Subject: Drone for releasing parasitic wasps over sugarcane

Hello,

We release parasitic wasps against cane borer for growers, and we build our own field equipment. Walking the rows by hand no longer keeps up. We need a six-rotor drone with a tube dispenser, and we would build 25 a year in our own workshop and with local suppliers.

The wasps come in cardboard tubes, 44 to 46 mm across and 47 mm long, about 8 g each. One flight must carry 192, two insectary trays, or 1.5 kg. Tubes have to fall singly, where the pilot's plan says, at least one every 2 seconds. We need 8 minutes in the air per set of batteries, with 15 % charge left on landing.

Please use the smart packs that we already own and charge: 22.2 V, 4.5 Ah, 15C, 595 g. The body is 78 x 36 mm, the front cap 94 x 39 mm, and the whole pack 120 mm long. Drawings of its key slot, side catches and blade contacts are attached.

Two people handle it, so it must weigh no more than 18 kg full. Afternoons are gusty, and we want full thrust of at least 1.6 times its actual full weight. It travels in a pickup: the crew must be able to break it down without tools into loads no bigger than 1.1 x 0.9 x 0.75 m.

It works in air up to 40 °C, in cane dust and morning dew, but not in rain. It lands on rough headlands at about 0.5 m/s. If a release point jams or wears, we want to change its parts at the field edge with hand tools, without taking the dispenser apart.

Cost matters, but downtime in the season matters as much. Think of a solid middle-priced machine.

Regards,
Field equipment manager

The designer's answer:

## What the flight asks for

At one tube every 2 s, 192 tubes take 6.4 min, which leaves 1.6 min of the 8 for transit. The first mass budget is 9.1 kg for the aircraft and 4.0 kg for the dispenser, 13.1 kg empty. A later estimate of the pieces is nearer 14.9 kg, 6.3 kg of it the dispenser, so I size the rotors for 16.4 kg full, or 161 N.

The load cases are full thrust, a 0.5 m/s landing, and the dispenser hanging from the aircraft.

## Tubes that roll by themselves

| Choice | Option | Verdict |
|---|---|---|
| Store | Flat tray, 16 rows of 12 | Tubes don't roll; every row needs a feeder |
| | Upright stacks, 12 x 46 = 552 mm high | Feed by weight, but a narrow block needs separate legs |
| | **Two beds at 45° in a V** | Feed by weight; the end plates are also the legs |
| Release | A servo at each of 16 gates | 16 x 52 g = 0.83 kg; 16 drives and leads to buy and keep working |
| | **One travelling lever** | Two drives, 0.28 kg; the rail and carriage use up most of the weight saved |
| Joint to aircraft | Fixed | The V blocks the folding arms, so the 1.48 m rotor span won't load |
| | **Lift-off dispenser** | Two loads that fit |
| Packs | Four | 400 Wh; 8 min needs about 430 Wh, even with two packs less to lift |
| | **Six** | 600 Wh |

Each bed has eight channels of 50 mm between 12 mm dividers. The end plates stand 594 mm wide on the ground.

From the middle of the lowest tube, twelve tubes of 46 mm reach 11 x 46 + 23 = 529 mm up the slope, and so do the beds. If they ended 30 mm lower, the last tube's centre would lie past the floor's end. The beds pass 33 mm under the arms.

## One lever for sixteen gates

A gate is a rocker on a 6 mm rod. Its tongue holds the lowest tube. When its tail is lifted, the tongue lets that tube go and the heel drops in front of the next. A spring shuts it, also without power.

An anchor-shaped lever rides on a carriage between the beds. It swings one way for the left gate and the other way for the right, so the beds can be emptied evenly. At rest its tips pass 3 mm under the tails.

The carriage runs on four V-rollers along a 20 x 20 profile. A 6 mm belt runs in the profile's top and bottom slots. Travel between the rubber stops is 425 mm. At the far end the lever stops 8 mm short of the last channel's middle, but still lies under a tail 30 mm wide.

| Axis | Needed | Available |
|---|---|---|
| Carriage | 0.2 kg to 0.4 m/s in 0.05 s: 1.6 N plus friction | 20 N rated; 0.26 N m / 6.37 mm = 41 N peak |
| Lever | 150 N mm / 31 mm = 4.8 N; x 27 mm = 0.13 N m | 0.33 N m rated, 1 N m stall |
| Rotor, direct drive | 0.56 N m hover, 1.02 N m full | 0.80 N m rated, 1.08 N m peak |

## Rotors, arms and energy

Each 344 mm rotor gives 27 N at 7,400 rpm and 49 N at 10,000 rpm. The axes lean 8° inward, so full lift is 6 x 49 x cos 8° = 291 N.

- **Power:** hover takes 0.56 N m x 775 rad/s = 434 W per shaft. At an assumed 85 % efficiency, six draw 3.1 kW, or 70 A at 44.4 V. Three strings of two packs hold 13.5 Ah.
- **Arm tube, 28 x 1 mm:** full thrust acts 369 mm from the root's mouth. 18.1 N m / 553 mm³ = 33 MPa, and the motor rises 1.5 mm.
- **Arm hinge:** thrust presses the root against the bracket's web, so the latch only holds the arm up when the rotors stand or a landing jolts it. The 5 mm pin sees about 20 N m / 38 mm = 0.5 kN, or 13 MPa in double shear.
- **Blade eye:** a pull of about 1,500 N over 106 mm² gives 14 MPa. The edge of the hole is estimated at 51 MPa. Moist PA6-GF30 bears about 110 MPa once, but its fatigue life at 40 °C isn't shown: that needs a sum and a spin test before release.

## Carrying and dropping the dispenser

Four posts under the aircraft enter sockets in the dispenser, and a quarter of its loaded weight, 19 N, hangs on each, or about 35 N at full thrust. A hand-turned cam lies in each post's groove. Its red lever points down when shut. A key pin prevents mounting the wrong way round, and a plug with a floating socket connects power and trigger.

The sockets are bonded to two cross rods, which belong to a cage of 8 mm tubes. Bonded eyes join these, so no cross-hole weakens them.

The foot tubes are 18 x 1 mm, because a stump may meet one in its middle and stop all 16.4 kg at 0.5 m/s. The tube gives way at 36 N/mm, so the push peaks at 161 + √(161² + 36 x 4,100) = 580 N. Over the span of 568 mm that makes 82 N m / 215 mm³ = 381 MPa, where 7075-T6 yields at about 460. A 10 mm tube would see about 930 MPa and stay bent.

## Pieces for 25 machines

At this volume I avoid moulds except for the blades, where fibre direction and repeatable weight matter.

| Pieces | Material | Process and what it asks |
|---|---|---|
| End plates 4 mm, floors 0.8, inner panels 0.5, centre plates 2 | Phenolic laminate | Routed; rounded inside corners |
| Stiffeners, mount rails | Phenolic laminate tube | Sawn |
| Dividers | Rigid foam | Die cut, with lightening windows |
| Foot tubes, cage rods | Aluminium 7075-T6 | Sawn; bonded inserts or eyes |
| Arm tubes, hinge brackets | Aluminium 6061-T6 | Sawn, drilled in jigs |
| Arm roots; hubs | 6061-T6; 7075-T6 | Milled |
| Edge strips, brackets, end bars | Aluminium 5052-H32 | Laser, bent where needed |
| Gates, gate frames, carriage plates, control box, bays, pods, covers | PA12 | Powder printed; bosses and seats in one piece |
| Rollers; lever | Acetal | Turned; laser |
| Hood | ASA | Laser, skin bent hot |
| Blades | PA6-GF30 | Moulded, gated behind the eye |

Motors, speed controllers, packs, flight electronics, stepper, servo, belt, bearings, sensors and fasteners are bought.

## Leads that must fold or travel

Each arm's leads run inside its tube, with a loop at the hinge. Full thrust draws 1,300 W / 44.4 V = 29 A per arm, and 31 A at the landing voltage of 42 V; its plug bears 30 A continuously and 60 A at peak. Each string would then carry 6 x 31 / 3 = 62 A, but the packs' own contacts bear 60 A. So the speed controllers are set to a limit of 28 A each, or 56 A a string, which costs a little thrust. A plug like the arms' would bear that only as a burst, so the pack leads are soldered to the power board. Open hooks under the hood hold the dispenser's leads off the carriage, and a coiled cord follows the servo. Two light beams count the falling tubes.

## Building it and clearing a jam

Each magazine is glued up first. Gates and springs then enter through its mouth, and the rod is threaded through. Foot tubes, cage, magazines, rail and stepper go on the first end plate. The control box slips over the rail's far end, the second end plate closes the frame, and edge strips, idler and hood follow. The aircraft is built from its lower plate upward, and the pack leads are soldered on before the upper plate covers them.

To change a gate, take off the hood (four bolts, and the leads out of its hooks), undo one rod screw, and draw the rod out through an end plate by the thread in its far end.

## Check against the brief

| Target | Verdict |
|---|---|
| 192 tubes, 1.5 kg | Met by calculation: 2 x 8 x 12 = 192, and at 46 mm the twelfth tube ends level with its bed |
| One tube per 2 s | Met: longest run 425 / 400 = 1.1 s, plus a 0.5 s gate cycle |
| Tubes singly, where planned | To be tested; the heel holds back the next tube, and the light beams count |
| 8 min, 15 % left | To be tested: 13.5 Ah x 0.85 / 70 A = 9.8 min; missed if hover exceeds 3.8 kW |
| 18 kg full | To be weighed; estimate 16.4 kg |
| Thrust 1.6 x weight | Not shown: 291 / 161 = 1.81 by calculation, but about 1.65 in the thinner air of 40 °C at 42 V with the current limit, only 3 % over on estimated thrust and weight; to be confirmed on a thrust stand and scales, or the rotors must grow |
| Load size, no tools | Met: dispenser 0.97 x 0.79 x 0.61 m; folded aircraft within 0.7 m each way; limit 1.1 x 0.9 x 0.75 m |
| Existing packs | Size met: bays 78.8 x 36.8 mm inside for a body of 78 x 36; key rib, catch windows and contacts still to be checked against the brief's drawings and a real pack |
| 40 °C, dust, dew | To be tested; roller bearings are sealed, speed controllers ventilated, but the vents also admit dust and dew, so the circuit boards need a protective coating, which isn't in the model yet |
| 0.5 m/s landing | To be drop-tested; estimated elastic on the end plates' feet, and also on a stump under the middle of a foot tube |
| Field repair | To be tried: hand tools are enough, but for a gate at the wrong end the rod must be drawn past all eight |
| 25 a year | Not shown: only the blades need moulds, but the hours per machine and the local suppliers' capacity must be worked out |
| Middle price | Not costed; the parts list must be priced before release |

Weak spots:

- The rotors are small. Their shafts are 567 mm apart, so larger ones would fit, and ideal hover power falls as diameter grows.
- To change a worn battery socket, the upper plate must come off and two leads must be unsoldered, which is work for the workshop.
- There is no landing damper. Above about 1.2 m/s I expect the lower long rods to bend.
- If the carriage fails, all release stops. This stays open: a way to change it at the field edge has to be designed.
- The arms fold only with the dispenser off.
- Two blade moulds serve only 150 blades each a year.

design.py (build123d, millimetres) builds the pieces and their assembly, and ends with product, the parts list, where each made piece names the folder of its shop programs. Its other words: bodies: what moves as one, the first standing still; joins: how the copies of a body hold; joints: a tree, each at 0 in the pose drawn; stops: copies that meet at the end of a range; couples: gears, screws, belts and cables; followers: pushed along until they touch; springs: their two ends; cables: drawn only; order: each copy with the way it comes from, and how far; show: about six seconds of the product at work; yearly: how many are made in a year; spec: the ratings, loads, sizes and flows of such a product; drives: what moves each axis; tools: tool points with their payload; balances: it walks, flies, swims or balances. Part 1 of 4:

FILE: design.py
"""Biological control dispensing hexacopter: a six-rotor aircraft on a V-shaped tube dispenser that is also its landing gear."""
import math
from functools import cache

from build123d import *


# ---- End plates and rod frame (x across the V, y along the rail, z up)
HALF = 284  # inner face of each end plate from the middle
PLATE_T = 4
TOE_X, TOE_Z, HEEL_X = 297, 49, 215
ARCH_APEX, ARCH_R = 69, 236
WAIST_X, WAIST_R = 51, 50
VALLEY_R = 60
TOP_ROD, LOW_ROD, FOOT_ROD = (355, 537), (145, 327), (258, 18)
LUG_R, LUG_BLEND = 9, 10
ROD_D, FOOT_D, TUBE_WALL = 8, 18, 1  # a foot tube stays straight when the whole weight lands on a stump under its middle
CROSS_Y = 146
TEE_D, TEE_SHANK = 11, 12  # the rods are joined by bonded eyes, so that no hole weakens them
SADDLE = TEE_D / 2  # a rod's end from the axis of the rod that it butts on
INSERT_L = 10
M3_CLEAR, M4_CLEAR, M5_CLEAR, PILOT = 3.2, 4.5, 5.5, 2.3
M3_SINK = 6.8  # for ISO 10642

# ---- Magazines (s up the slope, n square to it and inward)
SLOPE = 45
BED_N, FLOOR_T, PANEL_N, PANEL_T, EDGE_N = 52, 0.8, 110.5, 0.5, 117.5
FLOOR_N = BED_N - FLOOR_T
TOP_S, FLOOR_S, FINGER_S, PANEL_S = 739, 238, 195, 182  # the beds end level with the twelfth tube of 46
PITCH, CHANNELS, DIVIDER_T = 62, 8, 12
DIVIDER_Y = [PITCH * (i - CHANNELS / 2) for i in range(CHANNELS + 1)]
CHANNEL_Y = [y + PITCH / 2 for y in DIVIDER_Y[:-1]]
TAB_S, TAB_L, TAB_N = [330 + 133 * i for i in range(3)], 50, 45
WINDOW_S, WINDOW_N, WINDOW = [280 + 67 * i for i in range(7)], (BED_N + PANEL_N) / 2, (54, 34, 8)
PANEL_TAB_S, PANEL_TAB_L = 668, 60
STIFFENER_S, STIFFENER_W, STIFFENER_T, STIFFENER_L = (368, 560), 14, 5, 536
STRIP_T, STRIP_L, STRIP_SIDE, STRIP_UNDER = 1, 396, 13, 15
STRIP_HOLES, STRIP_PITCH, STRIP_HOLE, STRIP_CORNER, RIVET_HOLE = 21, 18, 6.5, 5, 3.3
STRIP_S = [TOP_S - STRIP_L / 2 + STRIP_PITCH * (i - (STRIP_HOLES - 1) / 2) for i in range(STRIP_HOLES)]
SIDE_RIVETS, UNDER_RIVETS = (0, 7, 13, 20), (1, 6, 14, 19)
SIDE_ROW_N, UNDER_ROW_Y = 57.5, 279.5
FRAME_T, FRAME_S, FINGER_W, UPSTAND_N = 6, 260, 22, 60
LEDGE_S = 205  # the ledges end short of the fingers' tips
FRAME_BOLT_S, FRAME_BOLT_Y, FRAME_BOLT_L = 249, (31, 155, 268), 16

# ---- Gates for cardboard tubes 44 to 46 across and 47 long, twelve to a channel
GATE_S, GATE_N, GATE_ROD_D, GATE_OPEN = 201, 104, 6, 35
GATE_ROD_L, GATE_ROD_TAP, GATE_ROD_HOLE, GATE_HUB_L = 2 * HALF + PLATE_T, 10, GATE_ROD_D + 0.2, PITCH - DIVIDER_T - 0.8
GATE_HUB_R, GATE_WEB, TONGUE_W, TAIL_DROP, TAIL_L = 4.5, 30, 44, 11.5, 43.5
HEEL_REACH, HEEL_DROP = 21, 5.5  # shut, the heel stands 47.3 over the ledges; it comes down in the gap between the two lowest tubes
WIRE_D, COIL_R, COILS, COIL_PITCH, COIL_Y = 1.2, 5.5, 5, 1.3, -23.5  # the fixed leg rises beside a divider and leans on the inner panel's stiffener, which it presses on to its glue
FIXED_LEG, MOVING_LEG, PRELOAD = (21, 240), (19, 195), 50  # length and heading of each leg, and the degrees that the spring is wound up: 90 N mm shut, 150 open
PEG_R = 1.8
LEG_SLOT_S, LEG_SLOT_W = 214, 4  # the fixed leg passes the inner panel in a slot that is open toward the magazine's mouth

# ---- Rail, carriage and belt drive
RAIL_Z, RAIL_W = 145, 20
CARRIAGE_Y, CARRIAGE_W, CARRIAGE_L = -94, 52, 44
ROLLER_X, ROLLER_Y, ROLLER_D, ROLLER_W = 20, 15, 24, 10
BEARING_W, ROLLER_RIB = 5, 1  # two 625 bearings to a roller
SPACER_L, DECK_T, KEEL_T = 9.5, 5, 4
DECK_UP = ROLLER_RIB / 2 + BEARING_W + SPACER_L  # each carriage plate from the rail's middle
LEVER_Z, LEVER_TIP, LEVER_T, LEVER_SWING = 214, (30, -16.5), 4, 37  # at rest its tips pass 3 under the gates' tails, and its swing opens a gate by 31 degrees
SERVO_Y, HORN_TOP, HORN_PCD = -8, 16, 14
SERVO_HOLES = [(x, y) for x in (-34.85, 14.65) for y in (-5, 5)]
BRACKET_T, BRACKET_LEG, BRACKET_X, BRACKET_BOLTS, BRACKET_SCREW = 3, 27, 55, (26, 44), 16
SEAT_Y = 257  # face of the control box that carries the rail's far brackets
STOP_L, STOP_X = 6, 13
PULLEY_Y, IDLER_Y, TEETH, BELT_PITCH, BELT_W = -325, 315, 20, 2, 6
PITCH_R = TEETH * BELT_PITCH / (2 * math.pi)
BELT_X = -0.7  # the belt runs to one side of the rail's slots, which leaves room for the cheek of the carriage's jaw
MOUNT_T, MOUNT_X, MOUNT_W, NEMA_PITCH, NEMA_PILOT, NEMA_HOLE = 2, 8, 54, 31, 22.3, 3.4
HOME_AT, BEAM_AT, LOOM_SLOT = (0, 171), (76, 165), (19, 121, 54, 8)
SERVO_WALL, MAGNET_D, MAGNET_T = 7, 6, 3  # the home switch's magnet lies in the back of the servo's wall, south pole outward

# ---- Control box and hood
BOX_X, BOX_Z, BOX_WALL, LID_Y, LID_T = 55, (59, 129), 2, 247, 2
FLANGE_X, FLANGE_TOP, FLANGE_T = 82, 158, 4
FLANGE_BOLT_X, FLANGE_BOLT_Z = 69, (73, 144)
LID_SCREWS = [(x, z) for x in (-51, 51) for z in (64, 124)]
LAMP_X, LAMP_Z = (-27, -14, -1), 71
BOARD_SIZE, BOARD_Z, BOARD_Y, BOARD_T = (92, 52), 90, 275, 1.6
BOARD_HOLES = [(x, y) for x in (-42, 42) for y in (-22, 8)]
PORT_ROW = 20  # the board's plugs
PORTS = {"receiver a": -41.2, "emitter a": -33.1, "home": -25, "servo": -15.9, "stepper": -5.8, "supply": 6.6, "emitter b": 17, "receiver b": 25.2}
SWITCH_AT, SWITCH_TABS, SWITCH_PORT = (258, 81.5), (0, 5), (-33, -6)
HOOD_W, HOOD_TOP, HOOD_T, HOOD_SIDE_T, HOOD_HEM = 178, 349, 1, 1.5, 296
HOOD_RUNS = [(1, 950, 22.6), (2, 45, 67.4), (102, 17, 80)]  # from the crown: a flat, then an outer radius and its angle
HOOD_LIP = 2
GUIDE_ANGLES, GUIDE_EYE, GUIDE_SLOT = (-20, -10, 0, 10, 20), 9, (29, 10)  # hooks along the hood's arch keep the leads off the carriage and the gates
CORD_D, CORD_SEAT, CORD_NIP = 2.5, (-2, -15.5), 0.3  # the servo's cord is pressed into a seat in the hooks, which takes the pull of its coil

# ---- Mount between dispenser and aircraft
POST_R, POST_D, POST_NECK, POST_FOOT = 149, 10, 6, 532
MOUNT_RAIL_X, POST_Y = POST_R * math.cos(math.radians(60)), POST_R * math.sin(math.radians(60))
MOUNT_RAIL_D, MOUNT_RAIL_Z, MOUNT_RAIL_L = 12, 524, 320
BLOCK_W, BLOCK_TOP, PIN_OFF, PIN_Z = 19.5, 544, 5.7, 537
WASHER_T = 0.5  # wave washers, 1.2 high when free, are drawn flat in gaps of 0.5 to 0.6
CAM_D, CAM_GRIP, CAM_FLAT, CAM_TURN = 4.9, BLOCK_W + WASHER_T, (0.3, 10), 180  # flat: from the axis, width
FLAG_L, FLAG_W, FLAG_T = 9.5, 9, 9  # a cam lock's lever, from its axis to its detent
PLUNGER_D, PLUNGER_L, PLUNGER_STROKE, PLUNGER_SET, BALL_R = 4, 9, 0.8, 0.1, 1.25  # ball plunger M4 x 9; in its detent the ball is still pressed in by PLUNGER_SET
BALL_SEAT, DIMPLE_R = BALL_R * math.sqrt(2), 1  # the ball's centre over the point of a 90 degree dimple
CLIP_GROOVE, CLIP_TIP = (3.2, 0.7), 1.6  # for an E-clip DIN 6799 3.2
END_BAR_T, LUG_Y, BRIDGE_Y = 2, (-85, 112), 25
KEY_X, KEY_D, KEY_TOP = 33, 8, 567
SPARE_X, SPARE_Z, SPARE_L, SPARE_RING_Y = 100, 558, 230, 70

# ---- Centre body (x along an arm or a bay, z up)
LOWER_Z, CENTRE_T, GAP = 578, 2, 46
FLOOR_Z = LOWER_Z + CENTRE_T
UPPER_Z, MID_Z = FLOOR_Z + GAP, FLOOR_Z + GAP / 2
ROOF_Z = UPPER_Z + CENTRE_T
CHANNEL_W, CHANNEL_L, CHANNEL_T = 45, 30, 6
WEB_X = POST_R - CHANNEL_T / 2
CHEEK_Y = (CHANNEL_W - CHANNEL_T) / 2
BRACKET_FEET = [(x, y) for x in (POST_R, POST_R + 9) for y in (-CHEEK_Y, CHEEK_Y)]
HINGE_X, KNUCKLE_R, HINGE_D, LOCK_X = 169, 6, 5, 165
HINGE_Z, LOOM_Z = FLOOR_Z + KNUCKLE_R, 607
BAY_IN, BAY_OUT, BAY_WALL, BAY_POSTS = 80, 174, 1.5, [(140, -45), (140, 45)]
PACK_IN, PACK_CAP, PACK_FACE, PACK_W, PACK_H, CAP_W, CAP_H = 84, 176, 204, 78, 36, 94, 39
CATCH_X, CATCH_L, CATCH_H, CATCH_BITE, PACK_PUSH = 162, 6, 12, 1.5, 0.6  # a pack goes PACK_PUSH past the point where its catches spring out
KEY_RIB_Y, KEY_RIB = 19.5, (3, 2.5)  # off the middle of a bay's floor, so that a pack goes in one way up only
COVER_R, COVER_WALL_H, COVER_H, COVER_CROWN, COVER_EAR = 72, 29, 38, 42, 77
BELLY_W, BELLY_H = 108, 26
BELLY_SCREW, BELLY_SEAT, BROACH_HOLE = 47, 5, 4.2  # its screws go in from below
POWER_R, POWER_UP, POWER_T, POWER_HOLE = 62, 4, 2, 24  # the board lies low, so that the packs' leads come down on it in a loop
PAD_R, ARM_PORT_R, SIGNAL_R, DATA_PORT = 55, POWER_R - 11, 39, (43, 11)  # the pads for the packs' leads, and the board's plugs
XT60_PITCH, XT60_H, ARM_PLUG_RUN = 7.2, 8.4, 34  # AMASS XT60; an arm's leads run straight from the socket's pads until they are clear of their plug
STANDOFF_L, STANDOFF_TAP = GAP - POWER_UP - POWER_T, 10  # tied to the lower plate, the upper one buckles at 680 N a bracket; full thrust gives 365

# ---- Arms (x along the tube, z square to it)
DIHEDRAL, ARM_Z, ARM_D = 8, 586, 28
ROOT_MOUTH, ROOT_W, SLEEVE_R, ROOT_SOCKET, ROOT_RIVET, ROOT_ROUND, LOOM_BORE = 210, 32.6, 17, 34, 13, 30, 22
POD_X, POD_R, POD_TOP, POD_BOTTOM, POD_WALL, POD_DECK = 579, 36.5, 7, -14, 2, 3
SOCKET_R, SOCKET_END, SOCKET_MOUTH = 16, -52, -84
CLAMP_X, CLAMP_Z, CLAMP_HALF = (-62, -73), -17.5, 6
POD_PLAY, RIVET_SINK = 0.1, (6.7, 120)  # two flush rivets from above set and keep each pod upright on its tube
LIMITER_D, LIMITER_HEAD = 5.5, (7.5, 1)  # metal sleeves in the deck take the motor screws' preload
POD_BOSS_Y, ESC_Z = 29.5, -7
LENS_W, LENS_H = 10, 14
ARM_TUBE_L = POD_X + SOCKET_END - ROOT_MOUTH + ROOT_SOCKET
MOTOR_PCD, BELL_R, MOTOR_H = 32, 33.5, 30  # 6010 motor
HUB_T, HUB_GAP, HUB_CAP_T, PIVOT_X, HUB_SCREW_Y, PIVOT_D = 4, 8.6, 2, 19, 11, 10
EYE_R, EYE_WEB, EYE_T, COLLAR_D = 15, 4.4, 8, 15  # a mould fills no thicker root soundly, so the eye is wide and has a collar
# Blade sections: radius, leading edge, trailing edge, thickness, pitch angle, height of the chord line on the blade's axis
# A rotor lifts 27 N at 7400 rpm and 0.56 N m (hover at 16.4 kg), and 49 N at 10000 rpm and 1.02 N m. The blade rises just so far that its pull outward cancels the bending by its lift.
BLADE_NECK = [(33, 14.4, -14.4, 4.2, 0, 4), (39, 17, -18, 4.2, 9, 3.4), (56, 16, -34, 4.1, 13, 4.4)]
BLADE_SPAN = [BLADE_NECK[-1], (75, 13.5, -27, 3.6, 13, 4.8), (100, 11, -20, 3, 12, 5.6), (130, 9, -14, 2.5, 11, 7.4), (160, 7.5, -11, 2, 9, 10.1), (172, 6, -10, 1.8, 9, 11.3)]
CAMBER = 0.05  # of the chord
PROP_ANGLE = 85

CMIN, CMAX = (Align.CENTER, Align.CENTER, Align.MIN), (Align.CENTER, Align.CENTER, Align.MAX)


def sin(degrees):
    return math.sin(math.radians(degrees))


def cos(degrees):
    return math.cos(math.radians(degrees))


def turned(x, y, degrees):
    return x * cos(degrees) - y * sin(degrees), x * sin(degrees) + y * cos(degrees)


def outline(points):
    """A polygon from (x, y) or (x, y, corner radius)."""
    with BuildSketch() as sketch:
        Polygon(*[p[:2] for p in points], align=None)
        for x, y, *radius in points:
            if radius:
                fillet(sketch.vertices().sort_by_distance((x, y, 0))[0], radius[0])
    return sketch.sketch


def mirrored(points):
    """A half outline and its mirror image about x = 0."""
    return [*points, *[(-p[0], *p[1:]) for p in reversed(points) if p[0]]]


def both(x, y):
    return [(-x, y), (x, y)]


def revolved(points):
    """A round piece from its (radius, z) section."""
    with BuildPart() as piece:
        with BuildSketch(Plane.XZ):
            Polygon(*points, align=None)
        revolve(axis=Axis.Z)
    return piece.part


def ring(bore, outside, height):
    return revolved([(bore / 2, 0), (outside / 2, 0), (outside / 2, height), (bore / 2, height)])


def bore(diameter, length, lead=0.5):
    """What a bore takes away along z, about its middle, with a lead-in at each end."""
    r, end = diameter / 2, length / 2
    half = [(r, end - lead), (r + lead + 0.1, end + 0.1), (0, end + 0.1)]
    return revolved([*half, *[(x, -z) for x, z in reversed(half)]])


def tube(diameter, length, holes=()):
    """A tube along y about its middle, with rivet holes along z."""
    with BuildPart() as piece:
        with BuildSketch(Plane.XZ):
            Circle(diameter / 2)
            Circle(diameter / 2 - TUBE_WALL, mode=Mode.SUBTRACT)
        extrude(amount=length / 2, both=True)
        for y in holes:
            with Locations((0, y, 0)):
                Cylinder(RIVET_HOLE / 2, 2 * diameter, mode=Mode.SUBTRACT)
    return piece.part


# =====================================================================  Dispenser frame

GATE_AT = turned(GATE_S, GATE_N, SLOPE)
ROD_HOLES = both(*TOP_ROD) + both(*LOW_ROD) + both(*FOOT_ROD)
SIDE_RIVET_HOLES = [p for i in SIDE_RIVETS for p in both(*turned(STRIP_S[i], SIDE_ROW_N, SLOPE))]


def make_end_plate():
    half = [(0, ARCH_APEX, ARCH_R), (HEEL_X, 0), (TOE_X, 0), (TOE_X, TOE_Z), (WAIST_X, WAIST_X + BED_N / cos(SLOPE), WAIST_R),
            turned(TOP_S, BED_N, SLOPE), turned(TOP_S, EDGE_N, SLOPE), (0, EDGE_N / cos(SLOPE), VALLEY_R)]
    with BuildPart() as plate:
        with BuildSketch() as sketch:
            add(outline(mirrored(half)))
            for hand in (-1, 1):
                for x, z in (TOP_ROD, LOW_ROD):  # lugs for the long rods
                    with Locations((hand * (x + LUG_R * sin(SLOPE)), z - LUG_R * cos(SLOPE))):
                        SlotCenterToCenter(2 * LUG_R, 2 * LUG_R, rotation=-hand * SLOPE)
                    s = turned(x, z, -SLOPE)[0]
                    for flank in (s - LUG_R, s + LUG_R):
                        u, v = turned(flank, EDGE_N, SLOPE)
                        fillet(sketch.vertices().sort_by_distance((hand * u, v, 0))[0], LUG_BLEND)
                u, v = turned(PANEL_TAB_S, PANEL_N + PANEL_T / 2, SLOPE)
                with Locations((hand * u, v)):  # slot for the inner panel's tab
                    SlotOverall(PANEL_TAB_L + 4, 2, rotation=hand * SLOPE, mode=Mode.SUBTRACT)
            with Locations((0, RAIL_Z)):  # the belt's two runs pass here
                RectangleRounded(9, 16, 2, mode=Mode.SUBTRACT)
            with Locations(LOOM_SLOT[:2]):
                SlotOverall(*LOOM_SLOT[2:], mode=Mode.SUBTRACT)
        extrude(amount=PLATE_T)
        for diameter, places in ((M3_CLEAR, ROD_HOLES), (RIVET_HOLE, SIDE_RIVET_HOLES), (M4_CLEAR, [p for x in BRACKET_BOLTS for p in both(x, RAIL_Z)]),
                                 (M5_CLEAR, [p for z in FLANGE_BOLT_Z for p in both(FLANGE_BOLT_X, z)] + both(*BEAM_AT)), (8.2, [HOME_AT]), (GATE_ROD_HOLE, both(*GATE_AT)[:1])):
            with Locations(*places):
                Hole(diameter / 2)
        with Locations((*GATE_AT, PLATE_T)):  # one gate rod is screwed on here, and the other passes through
            CounterSinkHole(M3_CLEAR / 2, M3_SINK / 2, counter_sink_angle=90)
    return plate.part


def make_foot_tube():
    return tube(FOOT_D, 2 * HALF)


def make_long_rod():
    return tube(ROD_D, 2 * HALF)


def make_cross_rod():
    return tube(ROD_D, 2 * (TOP_ROD[0] - SADDLE))


def make_hanger():
    return tube(ROD_D, TOP_ROD[1] - LOW_ROD[1] - 2 * SADDLE)


def tube_insert(tube_d, thread):
    """Bonded into a tube's end, 0.1 under its bore, and tapped through"""
    r = tube_d / 2 - TUBE_WALL - 0.05
    return revolved([(thread / 2, 0), (r, 0), (r, 0.4 - INSERT_L), (r - 0.4, -INSERT_L), (thread / 2, -INSERT_L)])


def make_rod_insert():
    return tube_insert(ROD_D, 3)


def make_foot_insert():
    return tube_insert(FOOT_D, 3)


def make_rail_insert():
    return tube_insert(MOUNT_RAIL_D, 4)


TEE_PLUG, TEE_EYE = ROD_D - 2 * TUBE_WALL - 0.1, ROD_D + 0.1


def make_rod_tee():
    """Its eye is bonded on a rod that lies along y, and its shank in the end of another."""
    r, end = TEE_PLUG / 2, -SADDLE - TEE_SHANK
    with BuildPart() as tee:
        add(revolved([(0, SADDLE), (TEE_D / 2, SADDLE), (TEE_D / 2, -SADDLE), (r, -SADDLE), (r, end + 0.4), (r - 0.4, end), (0, end)]))
        Cylinder(TEE_EYE / 2, 2 * TEE_D, rotation=(90, 0, 0), mode=Mode.SUBTRACT)
    return tee.part


# =====================================================================  Magazines (x = s, z = n)

FRAME_BOLTS = [(FRAME_BOLT_S, hand * y) for hand in (-1, 1) for y in FRAME_BOLT_Y]
UNDER_RIVET_HOLES = [(STRIP_S[i], hand * UNDER_ROW_Y) for hand in (-1, 1) for i in UNDER_RIVETS]
TAIL_TIP = 2.5
TAIL_FACE = SLOPE - math.degrees(math.atan2(GATE_HUB_R + TAIL_DROP - TAIL_TIP, TAIL_L))  # slope of the tail's back in the magazine
NOTCH_S = GATE_S + (GATE_HUB_R * cos(SLOPE - TAIL_FACE) - (PANEL_N - GATE_N) * cos(TAIL_FACE + GATE_OPEN)) / sin(TAIL_FACE + GATE_OPEN)  # a gate's open stop


def make_floor():
    with BuildPart() as floor:
        with BuildSketch():
            with Locations(((FLOOR_S + TOP_S) / 2, 0)):
                Rectangle(TOP_S - FLOOR_S, 2 * HALF)
            with Locations(*[(s, y) for s in TAB_S for y in DIVIDER_Y]):
                RectangleRounded(TAB_L + 1.4, DIVIDER_T + 0.4, 1.2, mode=Mode.SUBTRACT)
        extrude(amount=FLOOR_T)
        with Locations(*UNDER_RIVET_HOLES):
            Hole(RIVET_HOLE / 2)
        with Locations(*FRAME_BOLTS):
            Hole(M3_CLEAR / 2)
    return floor.part


def make_inner_panel():
    near, far = PANEL_TAB_S - PANEL_TAB_L / 2, PANEL_TAB_S + PANEL_TAB_L / 2
    edge = [(PANEL_S, -HALF), (near, -HALF, 1.2), (near, -HALF - PLATE_T), (far, -HALF - PLATE_T), (far, -HALF, 1.2), (TOP_S, -HALF)]
    half, wall = GATE_WEB / 2 + 1.5, (DIVIDER_T - PITCH) / 2
    notch = [(PANEL_S, half), (NOTCH_S, half, 1.2), (NOTCH_S, wall + LEG_SLOT_W), (LEG_SLOT_S, wall + LEG_SLOT_W, 1.2), (LEG_SLOT_S, wall, 1.2), (PANEL_S, wall)]
    notches = [(s, y + beside, *radius) for y in reversed(CHANNEL_Y) for s, beside, *radius in notch]  # for each gate's tail and spring
    with BuildPart() as panel:
        extrude(outline([*edge, *[(p[0], -p[1], *p[2:]) for p in reversed(edge)], *notches]), amount=PANEL_T, dir=(0, 0, 1))
    return panel.part


TABS = [p for s in TAB_S for p in ((s - TAB_L / 2, BED_N), (s - TAB_L / 2, TAB_N), (s + TAB_L / 2, TAB_N), (s + TAB_L / 2, BED_N))]
DIVIDER_OUTLINE = [(FINGER_S, UPSTAND_N), (FLOOR_S, UPSTAND_N), (FLOOR_S, BED_N), *TABS, (TOP_S, BED_N), (TOP_S, PANEL_N),
                   (PANEL_S, PANEL_N), (PANEL_S, GATE_N - 4), (FINGER_S, GATE_N - 16)]  # the nose carries the inner panel between two notches


def make_divider():
    """Rigid closed-cell foam; its three tabs stand out through the floor."""
    with BuildPart() as divider:
        with BuildSketch():
            Polygon(*DIVIDER_OUTLINE, align=None)
            with Locations(*[(s, WINDOW_N) for s in WINDOW_S]):  # lightening windows
                RectangleRounded(*WINDOW, mode=Mode.SUBTRACT)
        extrude(amount=DIVIDER_T)
        with Locations((GATE_S, GATE_N)):
            Hole(GATE_ROD_HOLE / 2)
    return divider.part


def make_stiffener():
    with BuildPart() as bar:
        with BuildSketch(Plane.XZ):
            Rectangle(STIFFENER_W, STIFFENER_T)
            Rectangle(STIFFENER_W - 2 * TUBE_WALL, STIFFENER_T - 2 * TUBE_WALL, mode=Mode.SUBTRACT)
        extrude(amount=STIFFENER_L / 2, both=True)
    return bar.part


def bent_angle(long, high, t):
    """The section of a sheet angle, outer corner at the origin, bent at a radius of one thickness."""
    return outline([(0, 0, 2 * t), (long, 0), (long, t), (t, t, t), (t, high), (0, high)])


STRIP_MID = TOP_S - STRIP_L / 2
STRIP_Y, STRIP_N = HALF + PLATE_T + STRIP_T, FLOOR_N - STRIP_T


def make_edge_strip():
    """Perforated angle that ties a floor to an end plate; its outer corner lies along x."""
    with BuildPart() as strip:
        extrude(Plane.YZ * bent_angle(STRIP_UNDER, STRIP_SIDE, STRIP_T), amount=STRIP_L / 2, both=True)
        fillet(strip.edges().filter_by(Axis.Y).group_by(Axis.Z)[-1] + strip.edges().filter_by(Axis.Z).group_by(Axis.Y)[-1], STRIP_CORNER)
        for plane, row, rivets in ((Plane.XY, STRIP_Y - UNDER_ROW_Y, UNDER_RIVETS), (Plane.XZ, SIDE_ROW_N - STRIP_N, SIDE_RIVETS)):
            with BuildSketch(plane):
                for i, s in enumerate(STRIP_S):
                    with Locations((s - STRIP_MID, row)):
                        Circle((RIVET_HOLE if i in rivets else STRIP_HOLE) / 2)
            extrude(amount=2 * STRIP_T, both=True, mode=Mode.SUBTRACT)
    return strip.part


@cache
def make_gate_frame_right():
    """Half of the comb at a magazine's mouth: the tubes roll out on the ledges of its fingers. z = 0 is the floor's underside."""
    fingers = DIVIDER_Y[CHANNELS // 2:]
    flank = [(FINGER_S, DIVIDER_T / 2), (LEDGE_S, DIVIDER_T / 2), (LEDGE_S, FINGER_W / 2), (FLOOR_S, FINGER_W / 2, 5)]
    bays = [(s, y + hand * out, *radius) for a, b in zip(fingers, fingers[1:]) for y, hand in ((a, 1), (b, -1)) for s, out, *radius in flank[::hand]]
    with BuildPart() as frame:
        extrude(outline([(FRAME_S, 0), (FINGER_S, 0), *bays, (FINGER_S, HALF - 1, 4), (FRAME_S, HALF - 1, 6)]), amount=FRAME_T, dir=(0, 0, -1))
        for y in fingers:
            with BuildSketch(Plane.XZ.offset(-y)):  # rib outside
                Polygon((FINGER_S, -FRAME_T), (FINGER_S, -FRAME_T - 4), (FLOOR_S, -FRAME_T - 4), (FLOOR_S + 9, -FRAME_T), align=None)
            extrude(amount=5, both=True)
            with Locations(((FINGER_S + FLOOR_S - 0.5) / 2, y, 0)):  # upstand under the divider's nose
                Box(FLOOR_S - FINGER_S - 0.5, DIVIDER_T, UPSTAND_N - FLOOR_N, align=CMIN)
        split(bisect_by=Plane.XZ, keep=Keep.BOTTOM)
        with BuildSketch(Plane.XY.offset(-FRAME_T)):
            with Locations(*[(FRAME_BOLT_S + 2, y) for y in CHANNEL_Y[5::2]]):
                Ellipse(2.5, 24)
        extrude(amount=3, mode=Mode.SUBTRACT)
        with BuildSketch():
            with Locations((220, 270)):
                RectangleRounded(32, 10, 2)
        extrude(amount=-FRAME_T, mode=Mode.SUBTRACT)
        with Locations(*[(FRAME_BOLT_S, y) for y in FRAME_BOLT_Y]):
            Hole(1.7)
    return frame.part


def make_gate_frame_left():
    with BuildPart() as frame:
        add(mirror(make_gate_frame_right(), about=Plane.XZ, mode=Mode.PRIVATE))
    return frame.part


def spring_leg(leg, sense):
    """Where a leg leaves the coil, and its tip; the wire runs clockwise from the fixed leg to the moving one."""
    length, heading = leg
    root = turned(COIL_R, 0, heading + 90)
    return root, (root[0] + sense * length * cos(heading), root[1] + sense * length * sin(heading))


def make_gate():
    """Rocker about y. The tongue holds the lowest tube on a face at 80 degrees to the ledges; lifting the tail frees it and drops the heel in front of the next."""
    tongue = [(-11, -13), (-13.5, -27), (-36, -33.5), (-36.5, -31.5), (-15.5, -25), (-13.5, -11.5)]
    neck = [(0, -4), tongue[0], tongue[-1], (-2, -1)]
    crook, back = HEEL_REACH - 6, HEEL_REACH + 1
    heel = [(0, -2.5), (crook, -0.5), (HEEL_REACH - 1.5, -HEEL_DROP), (HEEL_REACH, -HEEL_DROP), (back, 0), (back, PANEL_N - GATE_N), (back - 4, PANEL_N - GATE_N), (crook, 3.5), (0, 2.5)]
    tail = [turned(x, z, -SLOPE) for x, z in ((-3, -TAIL_DROP), (-TAIL_L, -TAIL_DROP), (-TAIL_L, TAIL_TIP - TAIL_DROP), (0, GATE_HUB_R))]
    window = [turned(x, z, -SLOPE) for x, z in ((-8, 2 - TAIL_DROP), (-35, 2 - TAIL_DROP), (-35, 3 - TAIL_DROP), (-8, 0))]
    root = spring_leg(MOVING_LEG, 1)[0]
    along, beside = turned(MOVING_LEG[0] - 2, 0, MOVING_LEG[1]), turned(PEG_R + WIRE_D / 2, 0, MOVING_LEG[1] + 90)
    with BuildPart() as gate:
        with BuildSketch(Plane.XZ):
            Polygon(*tongue, align=None)
        extrude(amount=TONGUE_W / 2, both=True)
        with BuildSketch():  # the tongue's round tip
            with Locations((-15.5, 0)):
                Ellipse(20, TONGUE_W / 2 - 0.2)
        extrude(amount=40, both=True, mode=Mode.INTERSECT)
        with BuildSketch(Plane.XZ):
            for limb in (neck, heel, tail):
                Polygon(*limb, align=None)
            Polygon(*window, align=None, mode=Mode.SUBTRACT)
        extrude(amount=GATE_WEB / 2, both=True)
        Cylinder(GATE_HUB_R - 0.05, GATE_HUB_L, rotation=(90, 0, 0))
        with BuildSketch(Plane.XZ.offset(GATE_WEB / 2 - 2)):  # peg for the spring's moving leg
            with Locations((root[0] + along[0] + beside[0], root[1] + along[1] + beside[1])):
                Circle(PEG_R)
        extrude(amount=11.5)
        add(bore(GATE_ROD_D + 0.3, GATE_HUB_L, 0.3), rotation=(90, 0, 0), mode=Mode.SUBTRACT)
    return gate.part


COIL_TURN = 360 * COILS + (FIXED_LEG[1] - MOVING_LEG[1]) % 360
COIL_L = COIL_PITCH * COIL_TURN / 360


def make_gate_spring():
    with BuildPart() as spring:
        with BuildSketch(Plane.XZ.offset(WIRE_D / 2)):
            Circle(COIL_R + WIRE_D / 2 + 0.02)
            Circle(COIL_R - WIRE_D / 2 - 0.02, mode=Mode.SUBTRACT)
        extrude(amount=-COIL_L - WIRE_D)
        for leg, sense, y in ((FIXED_LEG, -1, 0.02), (MOVING_LEG, 1, COIL_L - 0.02)):
            (x0, z0), (x1, z1) = spring_leg(leg, sense)
            with BuildSketch(Plane(origin=(x0, y, z0), z_dir=(x1 - x0, 0, z1 - z0))):
                Circle(WIRE_D / 2)
            extrude(amount=leg[0])
    return spring.part


def make_gate_rod():
    """One screw holds it; by the thread in its other end it is drawn out through an end plate, and gates and springs come out of the magazine's mouth."""
    with BuildPart() as rod:
        Cylinder(GATE_ROD_D / 2, GATE_ROD_L, rotation=(90, 0, 0))
        with Locations(Plane.XZ.offset(GATE_ROD_L / 2), Plane.XZ.reverse().offset(GATE_ROD_L / 2)):
            Hole(1.5, GATE_ROD_TAP)
    return rod.part


# =====================================================================  Rail, carriage and drive

RAIL_SLOT = [(4.58, 10), (3.125, 8.55), (3.125, 8.2), (5.5, 8.2), (5.5, 6.56), (2.84, 3.9)]  # half of a 20 x 20 V-slot profile's groove
RAIL_SECTION = [turned(x, y, -90 * k) for k in range(4) for x, y in [*[(-u, v) for u, v in RAIL_SLOT], *reversed(RAIL_SLOT), (9.3, 10), (10, 9.3)]]
RAIL_BORE = 4.2


def make_rail():
    with BuildPart() as rail:
        with BuildSketch():
            Polygon(*RAIL_SECTION, align=None)
            Circle(RAIL_BORE / 2, mode=Mode.SUBTRACT)
        extrude(amount=HALF, both=True)
    return rail.part


def make_rail_bracket():
    """Outer corner at the origin: the long leg along x, the leg on the rail along y."""
    with BuildPart() as bracket:
        extrude(bent_angle(BRACKET_X - RAIL_W / 2, BRACKET_LEG, BRACKET_T), amount=RAIL_W / 2, both=True)
        with BuildSketch(Plane.XZ):
            with Locations((sum(BRACKET_BOLTS) / 2 - RAIL_W / 2, 0)):
                SlotCenterToCenter(BRACKET_BOLTS[1] - BRACKET_BOLTS[0], M4_CLEAR)
        extrude(amount=-BRACKET_T, mode=Mode.SUBTRACT)
        with Locations(Plane.YZ * Pos(BRACKET_SCREW, 0)):
            Cylinder(M4_CLEAR / 2, 2 * BRACKET_T, mode=Mode.SUBTRACT)
    return bracket.part


def make_end_stop():
    """Rubber plug in a side slot of the rail, cut 0.3 over its size all round and backed by a bracket; a roller runs on to it (the rail's axis is z)"""
    half = [*reversed(RAIL_SLOT[2:]), (RAIL_SLOT[2][0], STOP_X - 0.3)]
    with BuildPart() as stop:
        with BuildSketch():
            add(outline(mirrored(half)))
            offset(amount=0.3, kind=Kind.INTERSECTION)
        extrude(amount=STOP_L, dir=(0, 0, 1))
    return stop.part


ROLLER_AT = [(x, y) for x in (-ROLLER_X, ROLLER_X) for y in (-ROLLER_Y, ROLLER_Y)]
BELT_BACK, BELT_LAND, BELT_TIP = 0.38, -0.25, -1  # GT2 belt, 1.38 thick, from its pitch line
JAW_FLOOR, JAW_SLIT, JAW_TOOTH = 5.3, 1.6, (1, 0.7)  # the belt slides in from the side, but can't pass the 0.9 over the jaw's teeth
MAGNET_SEAT = Plane.XZ * Pos(HOME_AT[0], HOME_AT[1] - RAIL_Z, SERVO_WALL - SERVO_Y)


def make_carriage_deck():
    """Top plate with the servo's wall and the fin that grips the belt in the rail's top slot; z = 0 is the rail's middle."""
    top, up, fin = DECK_UP + DECK_T, LEVER_Z - RAIL_Z, 2.6
    with BuildPart() as deck:
        with BuildSketch(Plane.XY.offset(DECK_UP)):
            RectangleRounded(CARRIAGE_W, CARRIAGE_L, 4)
        extrude(amount=DECK_T)
        with BuildSketch(Plane.XZ.offset(-SERVO_Y)):
            add(outline(mirrored([(14, top), (14, up + 20, 4)])))
            with Locations((0, up - 10.1)):  # standard servo, case 40.4 x 20
                Rectangle(20.6, 41, mode=Mode.SUBTRACT)
                with Locations((0, 20.5)):  # its lead passes here
                    Rectangle(4, 3, mode=Mode.SUBTRACT)
            with Locations(*[(y, up + x) for x, y in SERVO_HOLES]):
                Circle(PILOT / 2, mode=Mode.SUBTRACT)
        extrude(amount=SERVO_WALL)
        with Locations(MAGNET_SEAT):
            Hole(MAGNET_D / 2 + 0.15, MAGNET_T)
        cheek = BELT_X + BELT_W / 2 + 0.1
        with BuildSketch(Plane.XZ):  # the fin and the cheek that joins its two jaws keep 0.5 from the rail
            Polygon((-fin, 4.4), (fin, 4.4), (3.8, 5.6), (3.8, 7.7), (fin, 7.7), (fin, DECK_UP), (-fin, DECK_UP), align=None)
            with Locations((cheek, JAW_FLOOR)):
                Rectangle(BELT_W, JAW_SLIT, align=(Align.MAX, Align.MIN), mode=Mode.SUBTRACT)
        extrude(amount=CARRIAGE_L / 2, both=True)
        with BuildSketch(Plane.YZ.offset(-fin)):  # the lower jaw's teeth stand between the belt's
            with Locations((0, JAW_FLOOR)):
                with GridLocations(BELT_PITCH, 1, CARRIAGE_L // BELT_PITCH, 1):
                    Trapezoid(*JAW_TOOTH, 72, align=(Align.CENTER, Align.MIN))
        extrude(amount=fin + cheek)
        for x, y in ROLLER_AT:  # the bolts of the eccentric side can shift
            with BuildSketch(Plane.XY.offset(DECK_UP)):
                with Locations((x, y)):
                    SlotOverall(6.5, 5.3) if x > 0 else Circle(2.65)
            extrude(amount=DECK_T, mode=Mode.SUBTRACT)
    return deck.part


def make_carriage_keel():
    with BuildPart() as keel:
        with BuildSketch():
            RectangleRounded(CARRIAGE_W, CARRIAGE_L, 4)
            for x, y in ROLLER_AT:
                with Locations((x + 0.5 * (x > 0), y)):
                    Circle(3.6 if x > 0 else 2.65, mode=Mode.SUBTRACT)
        extrude(amount=KEEL_T)
    return keel.part


ROLLER_CROWN = RAIL_SLOT[0][0] - (ROLLER_D / 2 - ROLLER_X + RAIL_W / 2) - 0.02  # half the width between its 45 degree flanks
ROLLER_SEAT, ROLLER_BORE = 15.92, 14  # the bearings are pressed in, and the bolt holds the rib between them


def make_roller():
    r, w, seat = ROLLER_D / 2, ROLLER_W / 2, ROLLER_SEAT / 2
    side = r - w + ROLLER_CROWN
    half = [(r, ROLLER_CROWN), (side, w), (seat + 0.4, w), (seat, w - 0.4), (seat, ROLLER_RIB / 2), (ROLLER_BORE / 2, ROLLER_RIB / 2)]
    return revolved([*half, *[(x, -z) for x, z in reversed(half)]])


SPACER_D, SPACER_BORE = 8, 5.1


def make_roller_spacer():
    return ring(SPACER_BORE, SPACER_D, SPACER_L)


def make_trip_lever():
    """An anchor with a tip under the gates of each magazine"""
    x, z = LEVER_TIP
    with BuildPart() as lever:
        with BuildSketch() as sketch:
            Circle(11)
            Rectangle(12, 21, align=(Align.CENTER, Align.MAX))
            for hand in (-1, 1):
                SlotCenterPoint((hand * x / 2, z - 2.5), (hand * x, z), 7)
            with Locations(*both(HORN_PCD / 2, 0)):
                Circle(M3_CLEAR / 2, mode=Mode.SUBTRACT)
        extrude(amount=LEVER_T)
    return lever.part


MOUNT_H = 44
STEPPER_REACH, IDLER_REACH = -PULLEY_Y - HALF - PLATE_T, IDLER_Y - HALF - PLATE_T
IDLER_H, IDLER_LEG, IDLER_SLOT = 24, IDLER_REACH + 14, (10, 5.3)


def drive_bracket(reach, height):
    """An angle outside an end plate, on the bolts of a rail bracket: the foot along x, the leg along y"""
    with BuildPart() as bracket:
        extrude(bent_angle(MOUNT_W - MOUNT_X, reach, MOUNT_T), amount=height / 2, both=True)
        with Locations(*[Plane.XZ * Pos(x - MOUNT_X, 0) for x in BRACKET_BOLTS]):
            Cylinder(M4_CLEAR / 2, 2 * MOUNT_T, mode=Mode.SUBTRACT)
    return bracket.part


def make_stepper_bracket():
    with BuildPart() as bracket:
        add(drive_bracket(STEPPER_REACH + MOUNT_H / 2, MOUNT_H))
        with BuildSketch(Plane.YZ):
            with Locations((STEPPER_REACH, 0)):  # NEMA 17: pilot 22, four M3 on a square of 31
                Circle(NEMA_PILOT / 2)
                with GridLocations(NEMA_PITCH, NEMA_PITCH, 2, 2):
                    Circle(NEMA_HOLE / 2)
        extrude(amount=MOUNT_T, mode=Mode.SUBTRACT)
    return bracket.part


def make_idler_bracket():
    with BuildPart() as bracket:
        add(drive_bracket(IDLER_LEG, IDLER_H))
        with BuildSketch(Plane.YZ):
            with Locations((IDLER_REACH, 0)):  # the slot tensions the belt
                SlotCenterToCenter(*IDLER_SLOT)
        extrude(amount=MOUNT_T, mode=Mode.SUBTRACT)
    return bracket.part


# =====================================================================  Control box and hood (x across, y up, z off the far plate)

BOX_DEPTH, BOX_MID, BOX_H = HALF - LID_Y - LID_T, sum(BOX_Z) / 2, BOX_Z[1] - BOX_Z[0]


def make_control_box():
    with BuildPart() as box:
        extrude(outline(mirrored([(FLANGE_X, BOX_Z[0], 3), (FLANGE_X, FLANGE_TOP, 3)])), amount=FLANGE_T, dir=(0, 0, 1))
        with BuildSketch():
            with Locations((0, BOX_MID)):
                RectangleRounded(2 * BOX_X, BOX_H, 2)
        extrude(amount=BOX_DEPTH)
        with Locations(*[(x, RAIL_Z, 0) for x, _ in both(sum(BRACKET_BOLTS) / 2, 0)]):  # seats of the rail's brackets
            Box(BRACKET_BOLTS[1] - BRACKET_BOLTS[0] + 20, RAIL_W + 2, HALF - SEAT_Y, align=CMIN)
        with BuildSketch(Plane.XY.offset(FLANGE_T / 2)):
            with Locations((0, BOX_MID)):
                Rectangle(2 * (BOX_X - BOX_WALL), BOX_H - 2 * BOX_WALL)
            with Locations(*LID_SCREWS):
                Rectangle(7.5, 7.5, mode=Mode.SUBTRACT)
        extrude(amount=BOX_DEPTH, mode=Mode.SUBTRACT)
        with Locations(*[(x, BOARD_Z + y, 0) for x, y in BOARD_HOLES]):
            Cylinder(3, HALF - BOARD_Y, align=CMIN)
        with Locations(*[(x, BOARD_Z + y, HALF - BOARD_Y) for x, y in BOARD_HOLES]):
            Hole(PILOT / 2)
        with Locations(*[(x, z, BOX_DEPTH) for x, z in LID_SCREWS]):
            Hole(PILOT / 2, 10)
        with BuildSketch():
            with Locations((0, RAIL_Z + 2)):  # the rail runs on to the end plate
                Rectangle(RAIL_W + 0.6, RAIL_W + 4.6)
            with Locations((-LOOM_SLOT[0], LOOM_SLOT[1])):
                SlotOverall(*LOOM_SLOT[2:])
            with Locations(*[p for z in FLANGE_BOLT_Z for p in both(FLANGE_BOLT_X, z)]):
                Circle(M5_CLEAR / 2)
            with Locations(*[p for x in BRACKET_BOLTS for p in both(x, RAIL_Z)]):
                Circle(M4_CLEAR / 2)
        extrude(amount=HALF - SEAT_Y, mode=Mode.SUBTRACT)
        with Locations((-BOX_X, SWITCH_AT[1], HALF - SWITCH_AT[0])):  # rocker switch 15 x 10.5, cut-out 13.5 x 8.5 and 0.2 more in this wall
            Box(3 * BOX_WALL, 13.7, 8.7, mode=Mode.SUBTRACT)
    return box.part


def make_control_lid():
    with BuildPart() as lid:
        with BuildSketch():
            with Locations((0, BOX_MID)):
                RectangleRounded(2 * BOX_X, BOX_H, 2)
            with Locations((-3, 120)):  # window on the plugs
                Rectangle(49, 6, mode=Mode.SUBTRACT)
            with Locations(*LID_SCREWS, *[(x, LAMP_Z) for x in LAMP_X]):
                Circle(M3_CLEAR / 2, mode=Mode.SUBTRACT)
        extrude(amount=LID_T)
    return lid.part


def make_control_board():
    with BuildPart() as board:
        with BuildSketch():
            Rectangle(*BOARD_SIZE)
            with Locations(*BOARD_HOLES):
                Circle(M3_CLEAR / 2, mode=Mode.SUBTRACT)
        extrude(amount=BOARD_T)
    return board.part


def hood_line(inset):
    """The edges of half the hood's arch from the crown outward, that far inside its outer face."""
    at, heading, edges = Vector(0, -inset), 0, []
    for flat, radius, angle in [*HOOD_RUNS, (HOOD_LIP, 0, 0)]:
        end = at + Vector(*turned(flat, 0, heading))
        edges.append(Edge.make_line(at, end))
        if angle:
            centre = end + Vector(*turned(radius - inset, 0, heading - 90))
            middle, at = (centre + Vector(*turned(radius - inset, 0, heading + 90 - a)) for a in (angle / 2, angle))
            edges.append(Edge.make_three_point_arc(end, middle, at))
            heading -= angle
    return edges


def make_hood_skin():
    """The crown is at the origin."""
    outer, inner = hood_line(0), hood_line(HOOD_T)
    half = Face(Wire([*outer, Edge.make_line(outer[-1] @ 1, inner[-1] @ 1), *inner, Edge.make_line(inner[0] @ 0, outer[0] @ 0)]))
    with BuildPart() as skin:
        with BuildSketch(Plane.XZ):
            add(half)
            mirror(about=Plane.YZ)
        extrude(amount=HOOD_W / 2, both=True)
    return skin.part


def make_hood_side():
    arch, gap = hood_line(HOOD_T), HALF + PLATE_T + 0.3
    lip, hem = arch[-1] @ 1, HOOD_HEM - HOOD_TOP
    with BuildPart() as side:
        with BuildSketch():
            with BuildLine():
                add(arch)
                Polyline(lip, (gap, lip.Y), (gap, hem), (0, hem), (0, -HOOD_T))
            make_face()
            mirror(about=Plane.YZ)
        extrude(amount=HOOD_SIDE_T)
    return side.part


def make_hood_block():
    """Glued inside a hood side; an M5 bolt along z draws it to the end plate"""
    wall = HOOD_W / 2 - HOOD_SIDE_T - FLANGE_BOLT_X
    with BuildPart() as block:
        with BuildSketch(Plane.XZ):
            Polygon((-8, 0), (wall, 0), (wall, 32), (wall - 2, 32), (wall - 4, 12), (-8, 12), align=None)
        extrude(amount=10, both=True)
        Cylinder(3, 30, mode=Mode.SUBTRACT)  # heat-set insert M5
    return block.part


def make_cable_guide():
    """Hook under the hood's arch; the leads come out of its side when the hood is taken off"""
    with BuildPart() as guide:
        with BuildSketch(Plane.XZ):
            add(outline(mirrored([(22, 0), (22, -2), (17, -2), (17, -20, 5)])))
            with Locations((0, -GUIDE_EYE)):
                SlotOverall(*GUIDE_SLOT, mode=Mode.SUBTRACT)
            with Locations(CORD_SEAT):
                Circle((CORD_D - CORD_NIP) / 2, mode=Mode.SUBTRACT)
                Rectangle(CORD_D - 2 * CORD_NIP, CORD_D, align=(Align.CENTER, Align.MIN), mode=Mode.SUBTRACT)
            with Locations((12, -5.6)):
                Rectangle(12, 3.2, mode=Mode.SUBTRACT)
        extrude(amount=4, both=True)
    return guide.part


def make_loom_grommet():
    """Lines the slot where the leads pass the far plate, and grips them"""
    with BuildPart() as grommet:
        with BuildSketch():
            SlotOverall(LOOM_SLOT[2] - 0.1, LOOM_SLOT[3] - 0.1)
            SlotOverall(LOOM_SLOT[2] - 3, 3, mode=Mode.SUBTRACT)
        extrude(amount=PLATE_T)
    return grommet.part


# =====================================================================  Mount

RAIL_FIT = MOUNT_RAIL_D / 2 + 0.1

def make_mount_rail():
    return tube(MOUNT_RAIL_D, MOUNT_RAIL_L, (BRIDGE_Y,))


def make_spare_rail():
    return tube(MOUNT_RAIL_D, SPARE_L)


def make_end_bar():
    with BuildPart() as bar:
        with BuildSketch():
            SlotCenterToCenter(2 * MOUNT_RAIL_X, MOUNT_RAIL_D)
            with Locations(*both(MOUNT_RAIL_X, 0)):
                Circle(M4_CLEAR / 2, mode=Mode.SUBTRACT)
        extrude(amount=END_BAR_T)
    return bar.part


def make_corner_block():
    """On a mount rail (along y), against the end bar: a socket for one of the aircraft's posts, and an eye for the cross rod."""
    rod_y, rod_z, top, pin_z = CROSS_Y - POST_Y, TOP_ROD[1] - MOUNT_RAIL_Z, BLOCK_TOP - MOUNT_RAIL_Z, PIN_Z - MOUNT_RAIL_Z
    nose, back, face, stop = MOUNT_RAIL_L / 2 - POST_Y, -12, -BLOCK_W / 2, -PIN_OFF - FLAG_W / 2
    with BuildPart() as block:
        extrude(Plane.YZ * outline([(back, -9, 2), (rod_y + 7, -9, 2), (rod_y + 7, rod_z - 2.5), (8, rod_z - 2.5), (8, top, 2), (back, top)]), amount=BLOCK_W / 2, both=True)
        with BuildSketch(Plane.XZ):
            Circle(RAIL_FIT + 1.5)
        extrude(amount=-nose)
        with Locations((0, rod_y, rod_z)):
            Cylinder(ROD_D / 2 + 2.5, 10, rotation=(0, 90, 0))
        with BuildSketch(Plane.XZ.offset(-stop)):  # ramp for the detent's ball
            Polygon((face, top - 2), (face + 1, top), (face, top), align=None)
        extrude(amount=stop - 8, mode=Mode.SUBTRACT)
        with BuildSketch(Plane.YZ.offset(face)):  # the lever's stops, shut and open
            for low, high in ((pin_z - 11, pin_z - 5), (pin_z + 4, top)):
                with Locations((stop, low)):
                    Rectangle(2.6, high - low, align=(Align.MAX, Align.MIN))
        extrude(amount=3, both=True)
        with Locations(Plane.YZ.offset(face) * Pos(-PIN_OFF, pin_z - FLAG_L)):  # the detent's dimple
            Cone(DIMPLE_R, 0, DIMPLE_R, align=CMIN, mode=Mode.SUBTRACT)
        with Locations((0, (nose + back) / 2, 0)):
            add(bore(2 * RAIL_FIT, nose - back, 0.4), rotation=(90, 0, 0), mode=Mode.SUBTRACT)
        with Locations((0, 0, top)):
            CounterSinkHole(POST_D / 2 + 0.15, POST_D / 2 + 1.2, BLOCK_TOP - POST_FOOT, 90)
        for y, z, diameter in ((rod_y, rod_z, ROD_D + 0.3), (-PIN_OFF, pin_z, CAM_D + 0.3)):
            with Locations((0, y, z)):
                add(bore(diameter, BLOCK_W, 0.3), rotation=(0, 90, 0), mode=Mode.SUBTRACT)
    return block.part


POST_L, POST_TAP, GROOVE_TOP, SHOULDER_ANGLE = LOWER_Z - POST_FOOT, 9, PIN_Z - POST_FOOT + 2.7, 30


def shoulder(radius):
    """Height of a post's coned shoulder, which lies as a tangent under the cam lock, half a millimetre inside its rim."""
    return PIN_Z - POST_FOOT + ((PIN_OFF - radius) * sin(SHOULDER_ANGLE) - CAM_D / 2 - 0.03) / cos(SHOULDER_ANGLE)


def make_post():
    """A cam lock lies in the groove beside its neck."""
    r, neck = POST_D / 2, POST_NECK / 2
    return revolved([(0, 0), (r - 0.8, 0), (r, 0.8), (r, shoulder(r)), (neck, shoulder(neck)), (neck, GROOVE_TOP), (r, GROOVE_TOP),
                     (r, POST_L), (1.5, POST_L), (1.5, POST_L - POST_TAP), (0, POST_L - POST_TAP)])


def flag_outline():
    with BuildSketch() as flag:
        SlotCenterPoint((0, -FLAG_L / 2), (0, 0), FLAG_W)
    return flag.sketch


def make_cam_lock():
    """With the lever down in its detent, the round side lies in a post's groove; turned up like a flag, it brings the flat there and frees the post."""
    r, (groove, wide) = CAM_D / 2, CLIP_GROOVE
    end = -CAM_GRIP - wide - CLIP_TIP
    with BuildPart() as lock:
        add(revolved([(0, 0), (r, 0), (r, -CAM_GRIP), (groove / 2, -CAM_GRIP), (groove / 2, -CAM_GRIP - wide), (r, -CAM_GRIP - wide), (r, end + 0.5), (r - 0.5, end), (0, end)]))
        extrude(flag_outline(), amount=FLAG_T, dir=(0, 0, 1))
        with Locations((0, -FLAG_L)):
            Hole(PLUNGER_D / 2)
        with Locations((CAM_FLAT[0], 0, -WASHER_T - BLOCK_W / 2)):
            Box(CAM_D, 2 * CAM_D, CAM_FLAT[1], align=(Align.MIN, Align.CENTER, Align.CENTER), mode=Mode.SUBTRACT)
    return lock.part


def make_mount_lug():
    with BuildPart() as lug:
        with BuildSketch(Plane.XZ):
            Circle(8.5)
            add(outline([(7, 0), (6, -24), (-9, -24), (-9, -21), (-3, -21), (-7, 0)]))
            with Locations((1, -14.5)):
                SlotOverall(9, 3.5, rotation=90, mode=Mode.SUBTRACT)
        extrude(amount=4, both=True)
        with BuildSketch(Plane.YZ):  # gusset along the rail
            Polygon((-4, -5), (-4, -21), (-34, -7.5), (-34, -5), align=None)
        extrude(amount=1.2, both=True)
        Cylinder(RAIL_FIT, 80, rotation=(90, 0, 0), mode=Mode.SUBTRACT)
    return lug.part


PLUG_SIZE, PLUG_FLOAT, PLUG_FLANGE, PAD_T = (18, 10), 1.2, (25, 17), 4  # blind-mating plug, 2 power and 2 signal pins; its socket can shift by PLUG_FLOAT each way
FLOAT_HOLE = [size + 2 * PLUG_FLOAT for size in PLUG_SIZE]
BRIDGE_T, BRIDGE_W, BRIDGE_EYE = 6, 20, 7.5


def make_plug_bridge():
    """Carries the dispenser's half of the blind-mating plug, and a rivet in each rail places it.

    Its key pin enters the belly cover; an aircraft that is the wrong way round stands on the pin, with its posts clear of their sockets"""
    high = KEY_TOP - MOUNT_RAIL_Z
    with BuildPart() as bridge:
        with BuildSketch(Plane.XZ):
            with Locations(*both(MOUNT_RAIL_X, 0)):
                Circle(BRIDGE_EYE)
            Rectangle(2 * MOUNT_RAIL_X, BRIDGE_T)
        extrude(amount=BRIDGE_W / 2, both=True)
        with Locations((KEY_X, 0)):
            add(revolved([(0, 0), (KEY_D / 2 + 2, 0), (KEY_D / 2, high / 2), (KEY_D / 2, high - 5), (KEY_D / 2 - 2, high), (0, high)]))
        with Locations(*both(MOUNT_RAIL_X, 0)):
            add(bore(2 * RAIL_FIT, BRIDGE_W, 0.4), rotation=(90, 0, 0), mode=Mode.SUBTRACT)
            Cylinder(RIVET_HOLE / 2, 2 * BRIDGE_EYE, align=CMIN, mode=Mode.SUBTRACT)
        Box(*FLOAT_HOLE, 2 * BRIDGE_T, mode=Mode.SUBTRACT)
    return bridge.part


def make_socket_pad():
    """Soft rubber between the bridge and the socket's flange; it shears as the plug finds the socket"""
    with BuildPart() as pad:
        with BuildSketch():
            Rectangle(*PLUG_FLANGE)
            Rectangle(*FLOAT_HOLE, mode=Mode.SUBTRACT)
        extrude(amount=PAD_T)
    return pad.part


def make_rail_ring():
    high = LOWER_Z - SPARE_Z
    with BuildPart() as hanger:
        with BuildSketch(Plane.XZ):
            Circle(8.5)
            add(outline(mirrored([(4.5, 0), (4.5, high - 5), (8, high - 2), (8, high)])))
        extrude(amount=5, both=True)
        add(bore(2 * RAIL_FIT, 10), rotation=(90, 0, 0), mode=Mode.SUBTRACT)
        with Locations((0, 0, high)):
            Hole(PILOT / 2, 10)
    return hanger.part


# =====================================================================  Centre body

def six(points, start=0):
    return [(*turned(p[0], p[1], start + 60 * k), *p[2:]) for k in range(6) for p in points]


def square(x, y):
    return both(x, -y) + both(x, y)


COVER_EARS = six([(COVER_EAR, 0)], 30)[::2]
LOWER_HOLES = six(BRACKET_FEET + [(POST_R, 0)]) + six(BAY_POSTS, 30) + square(POWER_HOLE, POWER_HOLE) + square(SPARE_X, SPARE_RING_Y)
UPPER_HOLES = six(BRACKET_FEET[:2]) + six(BAY_POSTS, 30) + square(POWER_HOLE, POWER_HOLE) + COVER_EARS


def centre_plate(reach, windows, holes):
    """A tongue to each hinge bracket and a lobe along each bay."""
    lobe = [(*turned(BAY_OUT - 2, y, 30), 4) for y in (-46, 46)]
    with BuildPart() as plate:
        with BuildSketch():
            add(outline(six([(reach, -26, 3), (reach, 26, 3), *lobe])))
            for r, long, wide in windows:
                with PolarLocations(r, 6, 30):
                    RectangleRounded(long, wide, 6, mode=Mode.SUBTRACT)
        extrude(amount=CENTRE_T)
        with Locations(*holes):
            Hole(M3_CLEAR / 2)
    return plate.part


def make_lower_plate():
    """The end of each tongue is the stop of a folded arm."""
    with BuildPart() as plate:
        add(centre_plate(HINGE_X - KNUCKLE_R, [(98, 24, 60), (147, 28, 64)], LOWER_HOLES))
        with Locations(*square(BELLY_SCREW, BELLY_SCREW)):
            Hole(BROACH_HOLE / 2)
        with BuildSketch():
            with Locations((0, 19)):  # leads to the radio and the dispenser
                RectangleRounded(34, 20, 6)
        extrude(amount=CENTRE_T, mode=Mode.SUBTRACT)
    return plate.part


def make_upper_plate():
    play = 0.25
    swing = LATCH_TURN / 2 - math.degrees(play / LATCH_PEG_R)
    track = Edge.make_three_point_arc(*[turned(-LATCH_PEG_R, 0, angle) for angle in (-swing, 0, swing)])
    with BuildPart() as plate:
        add(centre_plate(WEB_X + CHANNEL_T + 2, [(126, 70, 62)], UPPER_HOLES))
        with Locations(*six([(POST_R, 0)])):
            Hole(LATCH_PIVOT_D / 2 + 0.05)
        with BuildSketch():
            with PolarLocations(POST_R, 6):  # the ends of these slots stop the latches
                SlotArc(track, LATCH_PEG_D + 2 * play)
            with Locations((0, 34)):  # leads to the flight controller
                RectangleRounded(30, 16, 6)
        extrude(amount=CENTRE_T, mode=Mode.SUBTRACT)
    return plate.part


BRACKET_TAP = 9
BRACKET_TAPS = {0: BRACKET_FEET + [(POST_R, 0)], GAP: BRACKET_FEET[:2] + [(POST_R, 0)]}
BRACKET_BORES = [((WEB_X, 0, LOOM_Z), (1, 0, 0), 18, CHANNEL_T), ((HINGE_X - 3, -CHANNEL_W / 2, LOOM_Z + 2), (0, 1, 0), 14, CHANNEL_W), ((HINGE_X, -CHANNEL_W / 2, HINGE_Z), (0, 1, 0), HINGE_D, CHANNEL_W)]


def make_hinge_bracket():
    """A length of channel that spaces the centre plates; its back is at x = 0, and its web is the stop of the raised arm."""
    with BuildPart() as bracket:
        with BuildSketch():
            Rectangle(CHANNEL_L, CHANNEL_W, align=(Align.MIN, Align.CENTER))
            with Locations((CHANNEL_T, 0)):
                Rectangle(CHANNEL_L, CHANNEL_W - 2 * CHANNEL_T, align=(Align.MIN, Align.CENTER), mode=Mode.SUBTRACT)
        extrude(amount=GAP)
        for z, places in BRACKET_TAPS.items():
            with Locations(*[(x - WEB_X, y, z) for x, y in places]):
                Cylinder(1.5, 2 * BRACKET_TAP, mode=Mode.SUBTRACT)
        for (x, y, z), along, diameter, depth in BRACKET_BORES:
            with Locations(Plane(origin=(x - WEB_X, y, z - FLOOR_Z), z_dir=along)):
                Cylinder(diameter / 2, depth, align=CMIN, mode=Mode.SUBTRACT)
    return bracket.part


PIN_SHANK, PIN_GRIP = HINGE_D - 0.04, CHANNEL_W + 0.1
PIN_L = PIN_GRIP + 2 * (CLIP_GROOVE[1] + CLIP_TIP)


def make_hinge_pin():
    r, (groove, wide), grip, end = PIN_SHANK / 2, CLIP_GROOVE, PIN_GRIP / 2, PIN_L / 2
    half = [(r, grip), (groove / 2, grip), (groove / 2, grip + wide), (r, grip + wide), (r, end - 0.5), (r - 0.5, end), (0, end)]
    return revolved([*half, *[(x, -z) for x, z in reversed(half)]])


LATCH_H, LATCH_SEAT, LATCH_HEAD_D, LATCH_HEAD_T = 17, 7.4, 10, 1
